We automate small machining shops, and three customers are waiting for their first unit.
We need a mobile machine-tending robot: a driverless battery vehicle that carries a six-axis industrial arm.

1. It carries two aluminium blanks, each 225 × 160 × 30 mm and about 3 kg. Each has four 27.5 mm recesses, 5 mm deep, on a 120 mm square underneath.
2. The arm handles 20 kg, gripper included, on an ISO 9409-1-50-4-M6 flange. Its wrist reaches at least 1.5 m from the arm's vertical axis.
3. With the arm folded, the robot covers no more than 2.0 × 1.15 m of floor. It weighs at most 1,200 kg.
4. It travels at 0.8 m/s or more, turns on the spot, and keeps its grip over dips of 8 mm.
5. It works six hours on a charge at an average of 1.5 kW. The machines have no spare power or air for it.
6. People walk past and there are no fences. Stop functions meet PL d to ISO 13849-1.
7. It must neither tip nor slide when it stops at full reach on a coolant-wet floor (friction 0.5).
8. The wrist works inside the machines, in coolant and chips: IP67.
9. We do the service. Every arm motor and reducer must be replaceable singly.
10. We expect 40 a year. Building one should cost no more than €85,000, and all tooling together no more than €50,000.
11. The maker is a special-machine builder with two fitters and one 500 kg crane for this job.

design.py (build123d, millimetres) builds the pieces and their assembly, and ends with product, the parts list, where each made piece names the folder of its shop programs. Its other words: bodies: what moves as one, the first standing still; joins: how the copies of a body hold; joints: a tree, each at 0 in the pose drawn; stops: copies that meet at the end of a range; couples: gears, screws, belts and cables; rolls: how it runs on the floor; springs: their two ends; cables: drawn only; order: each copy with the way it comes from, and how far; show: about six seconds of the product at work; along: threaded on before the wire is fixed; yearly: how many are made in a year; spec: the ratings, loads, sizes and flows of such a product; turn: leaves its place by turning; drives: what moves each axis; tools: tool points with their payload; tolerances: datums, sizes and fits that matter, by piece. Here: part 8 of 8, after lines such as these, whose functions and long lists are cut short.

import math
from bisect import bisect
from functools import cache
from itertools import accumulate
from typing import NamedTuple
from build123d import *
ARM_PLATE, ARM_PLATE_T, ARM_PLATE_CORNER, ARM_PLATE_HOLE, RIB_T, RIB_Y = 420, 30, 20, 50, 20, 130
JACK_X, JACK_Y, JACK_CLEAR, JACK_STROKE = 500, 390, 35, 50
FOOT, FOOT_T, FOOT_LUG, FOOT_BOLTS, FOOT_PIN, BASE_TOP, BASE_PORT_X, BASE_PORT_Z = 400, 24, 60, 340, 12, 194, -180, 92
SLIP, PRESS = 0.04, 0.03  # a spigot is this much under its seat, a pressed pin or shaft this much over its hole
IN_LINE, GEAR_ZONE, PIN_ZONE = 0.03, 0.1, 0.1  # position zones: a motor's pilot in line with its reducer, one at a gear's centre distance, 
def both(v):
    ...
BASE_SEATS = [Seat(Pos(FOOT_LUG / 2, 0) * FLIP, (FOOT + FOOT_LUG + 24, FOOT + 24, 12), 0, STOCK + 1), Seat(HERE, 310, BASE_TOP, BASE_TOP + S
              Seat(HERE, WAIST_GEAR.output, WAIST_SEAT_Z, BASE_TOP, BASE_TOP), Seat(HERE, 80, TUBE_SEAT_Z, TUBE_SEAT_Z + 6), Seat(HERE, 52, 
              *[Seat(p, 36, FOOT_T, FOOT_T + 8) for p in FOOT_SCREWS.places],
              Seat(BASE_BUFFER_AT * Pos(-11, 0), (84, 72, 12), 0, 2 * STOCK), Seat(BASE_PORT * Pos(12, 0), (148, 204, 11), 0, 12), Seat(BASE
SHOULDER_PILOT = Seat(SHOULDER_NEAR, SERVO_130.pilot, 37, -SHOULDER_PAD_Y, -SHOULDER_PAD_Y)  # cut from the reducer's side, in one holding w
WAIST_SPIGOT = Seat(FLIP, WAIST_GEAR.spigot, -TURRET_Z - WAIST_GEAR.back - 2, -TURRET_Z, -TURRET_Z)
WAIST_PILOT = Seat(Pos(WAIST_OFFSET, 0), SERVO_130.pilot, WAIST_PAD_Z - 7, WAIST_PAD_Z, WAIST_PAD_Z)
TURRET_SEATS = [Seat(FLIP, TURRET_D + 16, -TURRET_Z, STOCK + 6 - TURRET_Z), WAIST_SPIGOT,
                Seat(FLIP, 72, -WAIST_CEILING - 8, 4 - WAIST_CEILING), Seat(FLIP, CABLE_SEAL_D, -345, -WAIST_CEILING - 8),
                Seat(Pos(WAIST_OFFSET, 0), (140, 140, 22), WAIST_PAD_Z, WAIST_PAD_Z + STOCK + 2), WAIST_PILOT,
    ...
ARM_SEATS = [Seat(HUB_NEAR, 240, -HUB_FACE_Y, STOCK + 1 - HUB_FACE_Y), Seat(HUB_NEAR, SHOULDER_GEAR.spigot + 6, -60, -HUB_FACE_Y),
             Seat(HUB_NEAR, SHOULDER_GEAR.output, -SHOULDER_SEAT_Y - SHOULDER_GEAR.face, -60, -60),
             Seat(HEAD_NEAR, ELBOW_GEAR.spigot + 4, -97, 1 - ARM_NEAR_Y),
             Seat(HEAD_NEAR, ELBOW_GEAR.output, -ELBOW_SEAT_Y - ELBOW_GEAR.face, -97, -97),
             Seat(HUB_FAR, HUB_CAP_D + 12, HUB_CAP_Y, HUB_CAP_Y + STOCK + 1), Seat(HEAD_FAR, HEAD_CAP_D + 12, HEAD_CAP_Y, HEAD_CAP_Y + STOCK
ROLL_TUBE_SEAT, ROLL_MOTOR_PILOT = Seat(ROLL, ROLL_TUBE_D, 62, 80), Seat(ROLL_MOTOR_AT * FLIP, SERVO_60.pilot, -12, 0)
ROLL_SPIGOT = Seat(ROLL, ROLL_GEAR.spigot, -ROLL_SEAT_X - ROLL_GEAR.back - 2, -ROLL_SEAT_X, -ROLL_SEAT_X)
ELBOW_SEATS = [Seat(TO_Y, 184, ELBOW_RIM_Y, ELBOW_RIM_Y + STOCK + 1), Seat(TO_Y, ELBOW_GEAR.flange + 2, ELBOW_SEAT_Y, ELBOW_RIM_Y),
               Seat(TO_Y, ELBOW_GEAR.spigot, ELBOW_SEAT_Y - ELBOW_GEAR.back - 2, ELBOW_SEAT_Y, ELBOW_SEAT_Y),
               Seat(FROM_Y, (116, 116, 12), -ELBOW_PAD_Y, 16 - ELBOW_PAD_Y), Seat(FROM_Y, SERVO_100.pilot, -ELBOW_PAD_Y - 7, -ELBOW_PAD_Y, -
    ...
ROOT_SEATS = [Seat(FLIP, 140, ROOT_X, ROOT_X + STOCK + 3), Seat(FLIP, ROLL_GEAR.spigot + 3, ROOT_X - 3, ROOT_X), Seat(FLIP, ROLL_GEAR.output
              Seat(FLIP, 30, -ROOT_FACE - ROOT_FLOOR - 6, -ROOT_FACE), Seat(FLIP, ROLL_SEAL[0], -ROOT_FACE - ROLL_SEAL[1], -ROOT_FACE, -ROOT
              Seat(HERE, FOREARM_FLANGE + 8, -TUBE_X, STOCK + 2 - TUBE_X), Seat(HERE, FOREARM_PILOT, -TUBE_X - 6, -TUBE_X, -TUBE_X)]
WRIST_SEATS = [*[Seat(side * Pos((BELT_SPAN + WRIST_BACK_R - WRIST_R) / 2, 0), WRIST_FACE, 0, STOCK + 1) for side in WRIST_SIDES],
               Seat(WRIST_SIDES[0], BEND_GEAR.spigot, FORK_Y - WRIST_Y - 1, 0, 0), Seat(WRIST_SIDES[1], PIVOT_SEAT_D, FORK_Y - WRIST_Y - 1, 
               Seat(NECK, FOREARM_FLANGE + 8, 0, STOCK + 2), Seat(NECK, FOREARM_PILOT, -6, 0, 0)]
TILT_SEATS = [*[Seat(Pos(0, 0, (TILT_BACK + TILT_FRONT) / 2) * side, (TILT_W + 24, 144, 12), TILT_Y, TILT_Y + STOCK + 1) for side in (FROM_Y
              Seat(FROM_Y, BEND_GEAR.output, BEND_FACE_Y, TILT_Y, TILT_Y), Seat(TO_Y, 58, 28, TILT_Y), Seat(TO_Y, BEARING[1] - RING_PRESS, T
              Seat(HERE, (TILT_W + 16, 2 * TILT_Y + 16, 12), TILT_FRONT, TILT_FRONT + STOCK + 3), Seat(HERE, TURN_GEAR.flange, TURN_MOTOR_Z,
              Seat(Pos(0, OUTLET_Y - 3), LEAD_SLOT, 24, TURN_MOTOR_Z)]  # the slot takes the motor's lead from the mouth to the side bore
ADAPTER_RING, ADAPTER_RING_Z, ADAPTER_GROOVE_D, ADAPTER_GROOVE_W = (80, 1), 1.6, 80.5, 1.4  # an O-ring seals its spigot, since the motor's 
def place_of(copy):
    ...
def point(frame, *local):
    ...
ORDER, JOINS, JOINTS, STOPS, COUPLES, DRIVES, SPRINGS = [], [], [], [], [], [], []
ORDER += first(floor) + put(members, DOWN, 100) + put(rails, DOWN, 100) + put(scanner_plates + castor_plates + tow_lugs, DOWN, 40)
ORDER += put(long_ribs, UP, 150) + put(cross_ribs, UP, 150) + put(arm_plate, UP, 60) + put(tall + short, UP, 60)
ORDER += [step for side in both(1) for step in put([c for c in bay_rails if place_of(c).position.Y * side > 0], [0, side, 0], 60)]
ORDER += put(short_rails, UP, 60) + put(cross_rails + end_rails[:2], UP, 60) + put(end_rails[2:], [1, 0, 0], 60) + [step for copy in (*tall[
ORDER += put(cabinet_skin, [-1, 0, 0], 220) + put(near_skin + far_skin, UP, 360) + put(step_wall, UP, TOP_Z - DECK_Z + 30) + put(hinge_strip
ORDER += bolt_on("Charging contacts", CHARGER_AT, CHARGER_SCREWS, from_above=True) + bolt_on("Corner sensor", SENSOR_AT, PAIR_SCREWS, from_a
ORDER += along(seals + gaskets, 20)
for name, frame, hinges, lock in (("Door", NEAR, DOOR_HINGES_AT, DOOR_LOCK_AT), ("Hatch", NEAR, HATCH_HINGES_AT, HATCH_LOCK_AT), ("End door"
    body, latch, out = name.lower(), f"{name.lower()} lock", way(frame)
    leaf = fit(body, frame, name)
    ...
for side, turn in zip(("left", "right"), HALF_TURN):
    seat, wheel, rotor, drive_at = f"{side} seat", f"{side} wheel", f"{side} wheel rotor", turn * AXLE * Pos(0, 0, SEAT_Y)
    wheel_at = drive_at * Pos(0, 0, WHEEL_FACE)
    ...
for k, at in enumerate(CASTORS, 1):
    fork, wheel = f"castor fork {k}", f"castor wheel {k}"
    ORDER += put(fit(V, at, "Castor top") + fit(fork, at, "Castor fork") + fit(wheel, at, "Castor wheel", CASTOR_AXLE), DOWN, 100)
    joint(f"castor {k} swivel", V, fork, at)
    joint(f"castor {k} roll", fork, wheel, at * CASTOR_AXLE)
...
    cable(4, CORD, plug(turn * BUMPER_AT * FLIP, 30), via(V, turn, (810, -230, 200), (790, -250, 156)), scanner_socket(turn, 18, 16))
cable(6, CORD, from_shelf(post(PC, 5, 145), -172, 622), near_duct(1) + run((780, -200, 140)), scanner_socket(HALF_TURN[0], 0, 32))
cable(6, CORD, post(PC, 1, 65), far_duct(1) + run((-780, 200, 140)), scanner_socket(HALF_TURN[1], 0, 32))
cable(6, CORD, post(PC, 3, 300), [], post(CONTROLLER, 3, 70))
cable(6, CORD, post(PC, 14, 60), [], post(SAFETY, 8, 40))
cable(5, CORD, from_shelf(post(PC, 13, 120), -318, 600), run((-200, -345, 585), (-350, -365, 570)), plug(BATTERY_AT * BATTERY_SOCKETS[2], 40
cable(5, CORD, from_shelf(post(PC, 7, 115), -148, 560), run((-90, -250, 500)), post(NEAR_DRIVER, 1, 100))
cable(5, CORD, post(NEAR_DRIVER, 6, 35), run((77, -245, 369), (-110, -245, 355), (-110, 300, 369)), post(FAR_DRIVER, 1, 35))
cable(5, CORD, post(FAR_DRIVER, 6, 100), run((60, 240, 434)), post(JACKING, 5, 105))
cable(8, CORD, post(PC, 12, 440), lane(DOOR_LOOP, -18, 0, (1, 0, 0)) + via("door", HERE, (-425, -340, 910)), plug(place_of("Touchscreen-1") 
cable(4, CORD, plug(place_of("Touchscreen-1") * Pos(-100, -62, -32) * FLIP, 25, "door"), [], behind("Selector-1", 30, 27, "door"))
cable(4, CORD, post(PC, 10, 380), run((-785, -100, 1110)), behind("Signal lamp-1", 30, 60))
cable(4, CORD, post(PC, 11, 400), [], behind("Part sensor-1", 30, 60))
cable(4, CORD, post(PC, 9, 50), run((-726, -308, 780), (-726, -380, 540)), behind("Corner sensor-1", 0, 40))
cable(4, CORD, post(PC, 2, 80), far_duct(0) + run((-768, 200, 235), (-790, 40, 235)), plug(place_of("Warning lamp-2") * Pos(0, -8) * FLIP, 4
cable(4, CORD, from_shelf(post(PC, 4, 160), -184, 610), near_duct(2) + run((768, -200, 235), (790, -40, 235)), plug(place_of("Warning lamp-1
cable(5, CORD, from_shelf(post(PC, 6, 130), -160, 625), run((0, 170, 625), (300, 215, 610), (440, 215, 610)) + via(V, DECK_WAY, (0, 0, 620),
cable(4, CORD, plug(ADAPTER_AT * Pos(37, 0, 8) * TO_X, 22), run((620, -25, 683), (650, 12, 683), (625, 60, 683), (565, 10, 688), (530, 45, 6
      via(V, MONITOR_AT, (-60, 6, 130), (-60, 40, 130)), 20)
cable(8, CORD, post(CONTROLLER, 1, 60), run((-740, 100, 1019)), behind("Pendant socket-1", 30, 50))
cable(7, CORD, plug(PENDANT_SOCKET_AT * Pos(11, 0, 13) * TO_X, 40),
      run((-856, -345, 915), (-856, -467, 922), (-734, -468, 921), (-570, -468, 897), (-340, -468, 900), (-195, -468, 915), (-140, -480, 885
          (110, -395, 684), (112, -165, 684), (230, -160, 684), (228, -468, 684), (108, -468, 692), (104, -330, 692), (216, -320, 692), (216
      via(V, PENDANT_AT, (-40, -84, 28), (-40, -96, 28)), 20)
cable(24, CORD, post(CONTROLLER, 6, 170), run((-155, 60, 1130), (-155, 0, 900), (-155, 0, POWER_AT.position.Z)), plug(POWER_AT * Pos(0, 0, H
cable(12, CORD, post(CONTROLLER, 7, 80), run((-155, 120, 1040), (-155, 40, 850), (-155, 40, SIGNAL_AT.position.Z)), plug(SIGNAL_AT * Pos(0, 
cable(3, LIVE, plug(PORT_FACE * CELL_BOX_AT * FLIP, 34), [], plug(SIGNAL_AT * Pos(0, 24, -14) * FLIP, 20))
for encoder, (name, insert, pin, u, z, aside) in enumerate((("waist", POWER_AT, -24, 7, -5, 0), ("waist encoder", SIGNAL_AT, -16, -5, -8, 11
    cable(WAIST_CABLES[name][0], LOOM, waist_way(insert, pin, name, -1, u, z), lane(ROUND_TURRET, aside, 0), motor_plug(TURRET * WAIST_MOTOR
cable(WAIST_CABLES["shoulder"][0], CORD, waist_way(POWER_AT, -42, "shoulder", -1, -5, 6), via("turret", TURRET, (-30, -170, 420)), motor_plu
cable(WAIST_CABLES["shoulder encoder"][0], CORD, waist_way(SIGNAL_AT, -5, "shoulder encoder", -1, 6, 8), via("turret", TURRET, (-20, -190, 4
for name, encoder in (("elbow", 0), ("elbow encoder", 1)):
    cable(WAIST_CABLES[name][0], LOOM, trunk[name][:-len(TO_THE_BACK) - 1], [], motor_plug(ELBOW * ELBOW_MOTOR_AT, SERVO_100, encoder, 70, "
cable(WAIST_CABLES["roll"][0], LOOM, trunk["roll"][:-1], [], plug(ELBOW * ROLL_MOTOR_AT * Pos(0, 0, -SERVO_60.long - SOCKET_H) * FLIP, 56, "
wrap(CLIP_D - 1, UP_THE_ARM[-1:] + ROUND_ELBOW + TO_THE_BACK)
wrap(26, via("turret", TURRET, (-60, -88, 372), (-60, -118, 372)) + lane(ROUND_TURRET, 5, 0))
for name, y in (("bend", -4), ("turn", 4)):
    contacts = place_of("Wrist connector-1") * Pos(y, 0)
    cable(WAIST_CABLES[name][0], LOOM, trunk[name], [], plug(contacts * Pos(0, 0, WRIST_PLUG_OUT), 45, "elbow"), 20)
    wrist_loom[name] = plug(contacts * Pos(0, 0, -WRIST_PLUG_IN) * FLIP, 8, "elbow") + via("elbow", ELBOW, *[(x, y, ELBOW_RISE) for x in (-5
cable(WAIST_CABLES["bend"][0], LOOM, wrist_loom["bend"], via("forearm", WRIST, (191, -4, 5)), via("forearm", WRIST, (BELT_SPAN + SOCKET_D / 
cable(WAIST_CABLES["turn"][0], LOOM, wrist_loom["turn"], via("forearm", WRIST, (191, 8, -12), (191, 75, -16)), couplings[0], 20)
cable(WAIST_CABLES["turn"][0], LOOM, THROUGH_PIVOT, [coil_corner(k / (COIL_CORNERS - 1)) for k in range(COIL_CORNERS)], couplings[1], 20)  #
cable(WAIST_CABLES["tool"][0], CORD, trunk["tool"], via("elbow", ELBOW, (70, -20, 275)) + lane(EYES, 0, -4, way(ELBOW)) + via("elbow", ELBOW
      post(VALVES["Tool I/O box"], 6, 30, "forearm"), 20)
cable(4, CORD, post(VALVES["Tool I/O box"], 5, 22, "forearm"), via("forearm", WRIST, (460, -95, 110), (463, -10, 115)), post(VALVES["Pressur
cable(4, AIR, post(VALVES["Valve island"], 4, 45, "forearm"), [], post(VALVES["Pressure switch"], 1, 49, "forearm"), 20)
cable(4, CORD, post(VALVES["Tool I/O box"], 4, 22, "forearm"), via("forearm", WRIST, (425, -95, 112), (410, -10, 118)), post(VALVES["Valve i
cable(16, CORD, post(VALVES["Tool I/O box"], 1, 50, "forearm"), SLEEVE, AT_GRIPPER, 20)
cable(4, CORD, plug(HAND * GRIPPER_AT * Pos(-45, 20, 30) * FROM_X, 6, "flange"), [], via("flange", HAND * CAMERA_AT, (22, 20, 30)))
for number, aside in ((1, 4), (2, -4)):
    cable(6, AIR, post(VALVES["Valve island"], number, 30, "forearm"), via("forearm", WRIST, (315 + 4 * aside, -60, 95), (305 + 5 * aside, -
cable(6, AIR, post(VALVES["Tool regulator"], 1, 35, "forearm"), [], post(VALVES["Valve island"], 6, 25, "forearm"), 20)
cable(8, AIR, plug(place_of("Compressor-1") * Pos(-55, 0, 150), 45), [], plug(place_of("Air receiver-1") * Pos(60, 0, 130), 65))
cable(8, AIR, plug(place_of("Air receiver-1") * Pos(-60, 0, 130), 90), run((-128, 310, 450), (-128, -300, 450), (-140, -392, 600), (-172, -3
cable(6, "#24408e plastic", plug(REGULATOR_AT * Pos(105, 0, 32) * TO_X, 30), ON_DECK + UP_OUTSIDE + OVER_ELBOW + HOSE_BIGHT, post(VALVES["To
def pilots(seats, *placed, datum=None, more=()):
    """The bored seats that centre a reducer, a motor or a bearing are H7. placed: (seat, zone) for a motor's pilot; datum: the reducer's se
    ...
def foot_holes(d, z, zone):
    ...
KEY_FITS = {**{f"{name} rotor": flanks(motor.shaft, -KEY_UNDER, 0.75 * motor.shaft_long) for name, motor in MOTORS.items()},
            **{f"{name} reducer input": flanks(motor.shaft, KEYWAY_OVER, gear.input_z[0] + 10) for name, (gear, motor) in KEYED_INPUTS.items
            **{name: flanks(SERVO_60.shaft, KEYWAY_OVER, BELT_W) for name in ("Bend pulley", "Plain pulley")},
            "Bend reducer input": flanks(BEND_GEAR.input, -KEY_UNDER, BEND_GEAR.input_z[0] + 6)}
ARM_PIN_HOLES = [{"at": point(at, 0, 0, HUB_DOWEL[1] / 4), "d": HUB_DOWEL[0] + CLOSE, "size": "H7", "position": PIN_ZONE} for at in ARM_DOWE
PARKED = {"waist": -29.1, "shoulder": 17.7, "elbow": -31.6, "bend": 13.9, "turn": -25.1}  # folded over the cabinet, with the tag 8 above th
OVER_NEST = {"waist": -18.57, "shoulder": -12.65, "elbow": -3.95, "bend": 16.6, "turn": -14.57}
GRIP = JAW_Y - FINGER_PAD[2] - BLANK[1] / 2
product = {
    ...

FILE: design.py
    # Supply rails
    #   48 V: battery 250 Ah (300 A, 600 A for 10 s), by 95 mm2 leads through both poles of the lockable main switch (fuse 355 A) to the power box (a fuse to each branch).
    #     Live while it is on: the inverter (230 A, 460 A surge, 70 mm2),
    #     the converter (14 A) and the jack controller (20 A). Behind two contactors in series: the wheel drivers (25 A, 75 A peak each). Behind a relay each: the compressor (7 A)
    #     and the charging contacts (100 A, 25 mm2, through the main switch's third pole). The wake diode bridges the charge relay inward only: the dock, or a charger in the service socket,
    #     feeds a flat battery and the converter with up to 30 A until the computer closes the relay, and the bare contacts stay dead. For towing, the brake release key opens both wheel brakes with the torque off
    #   24 V: converter 25 A, to the computer, the safety controller and the relay board
    #   230 V: inverter 43 A (10 mm2), to the arm controller, which stays on through every stop and holds the six axes together to 18 kW
    #   3.6 V: the cells on the connector plate, by the signal connector's insert to the six encoders
    #   Earth: inverter and arm controller to the earth bar, that to a stud on the frame; straps from the frame to doors, deck, top and side panel; the arm by a core of its harness
    # Motors, each with its 24 V brake and absolute encoder in the same cables
    #   waist and shoulder (3 kW, 13 A, 39 A peak) and elbow (1.5 kW, 8 A, 24 A peak): servo stages 1 to 3, a power cable each from the 40 A contacts, an encoder cable each from the signal connector
    #   roll and bend (400 W, 2.8 A) and turn (200 W, 1.6 A): servo stages 4 to 6, one hybrid cable each from the 10 A contacts; the controller's fans are its own
    #   wheels (1 kW): one driver and one hybrid cable each; jacks (200 W): one cable each from the jack controller; the computer commands both over CAN
    # Stop circuit, two channels, all in the safety controller
    #   in: the side stop buttons, the scanners (which take the end buttons and the bumpers), the pendant's stop by way of the arm controller, the mode selector, the wheels' speed,
    #     the jacks' end switches, the park switch, the contactors' mirror contacts, and the start button, without which nothing starts again
    #   out: the arm controller's safe stop and torque off, each driver's torque off, the two contactors, the jacks' release, and the scanners' field for the speed or the dock
    #   the jacks rise and the wheels run only while the park switch reads the gripper's tag, the wheels only with the jacks up, and the arm has torque only with them down;
    #   at a stop the drives brake, lose their torque, and all brakes close
    # Air, 8 bar: compressor, receiver, service unit at the step, one hose up the arm, tool regulator (6 bar), valve island with its pressure switch, two hoses to the gripper
    # Heat: about 250 W leave by the steel skins and their vents
    # Computer: both scanners' contours, which it navigates by; safety controller, arm controller, battery (charge and temperature), relay board (charge and compressor relays),
    #   screen with the program selector, signal and warning lamps, docking and part sensors, monitor
    # Tool I/O box, on the arm controller's 24 V bus: valve island, pressure switch, the gripper's switches and the camera
    "cables": CABLES,
    "order": ORDER,
    "show": [{"move": PARKED, "seconds": 0.5},
             {"move": {"roll": 400}, "seconds": 0.8},
             {"move": {f"jack {k}": JACK_CLEAR for k in range(1, 5)}, "seconds": 0.4},
             {"move": dict.fromkeys(PARKED, 0), "seconds": 0.4},
             {"move": OVER_NEST, "seconds": 0.5},
             {"move": {"shoulder": -11.75, "elbow": -13.7, "bend": 25.46}, "seconds": 0.5},
             {"move": {"jaw 1": GRIP, "jaw 2": GRIP}, "seconds": 0.3},
             {"move": OVER_NEST, "seconds": 0.5},
             {"move": {"waist": -94, "shoulder": -40, "elbow": 20, "forearm roll": 60, "bend": 50, "turn": -90}, "seconds": 1.4},
             {"move": {"shoulder": -87, "elbow": 38, "forearm roll": 0, "bend": 139, "turn": 90}, "seconds": 1.3},
             {"move": {"jaw 1": 0, "jaw 2": 0}, "seconds": 0.3}],
    "spec": {"grams": 986000, "size": [None, None, None], "volts": 48, "watts": 1500, "run_hours": 6,
             "flows": [{"of": "air", "bar": 8, "bore": 5, **{end: point(place_of("Air receiver-1"), x, 0, 125) for end, x in zip(("in", "out"), both(60))}}]},
    # gear centres within 0.05 each way leave 0.12 to 0.20 of backlash; the foot's two pitches differ by 0.2 at most
    "tolerances": {"Base": pilots(BASE_SEATS, more=foot_holes(FOOT_PIN + SLIP, FOOT_T / 2, PIN_ZONE)), "Arm plate": pilots([], more=foot_holes(FOOT_PIN - PRESS, -ARM_PLATE_T / 2, PIN_ZONE)),
                   "Turret": pilots(TURRET_SEATS, (SHOULDER_PILOT, IN_LINE), (WAIST_PILOT, GEAR_ZONE), datum=WAIST_SPIGOT), "Upper arm": pilots(ARM_SEATS, more=ARM_PIN_HOLES),
                   "Elbow housing": pilots(ELBOW_SEATS, (ROLL_MOTOR_PILOT, GEAR_ZONE), datum=ROLL_SPIGOT),
                   "Forearm root": pilots(ROOT_SEATS), "Wrist housing": pilots(WRIST_SEATS), "Tilting body": pilots(TILT_SEATS),
                   "Turn adapter": {"features": [{"at": point(Pos(0, 0, ADAPTER_RING_Z)), "d": ADAPTER_GROOVE_D, "size": "h8"}]}, **KEY_FITS},
}
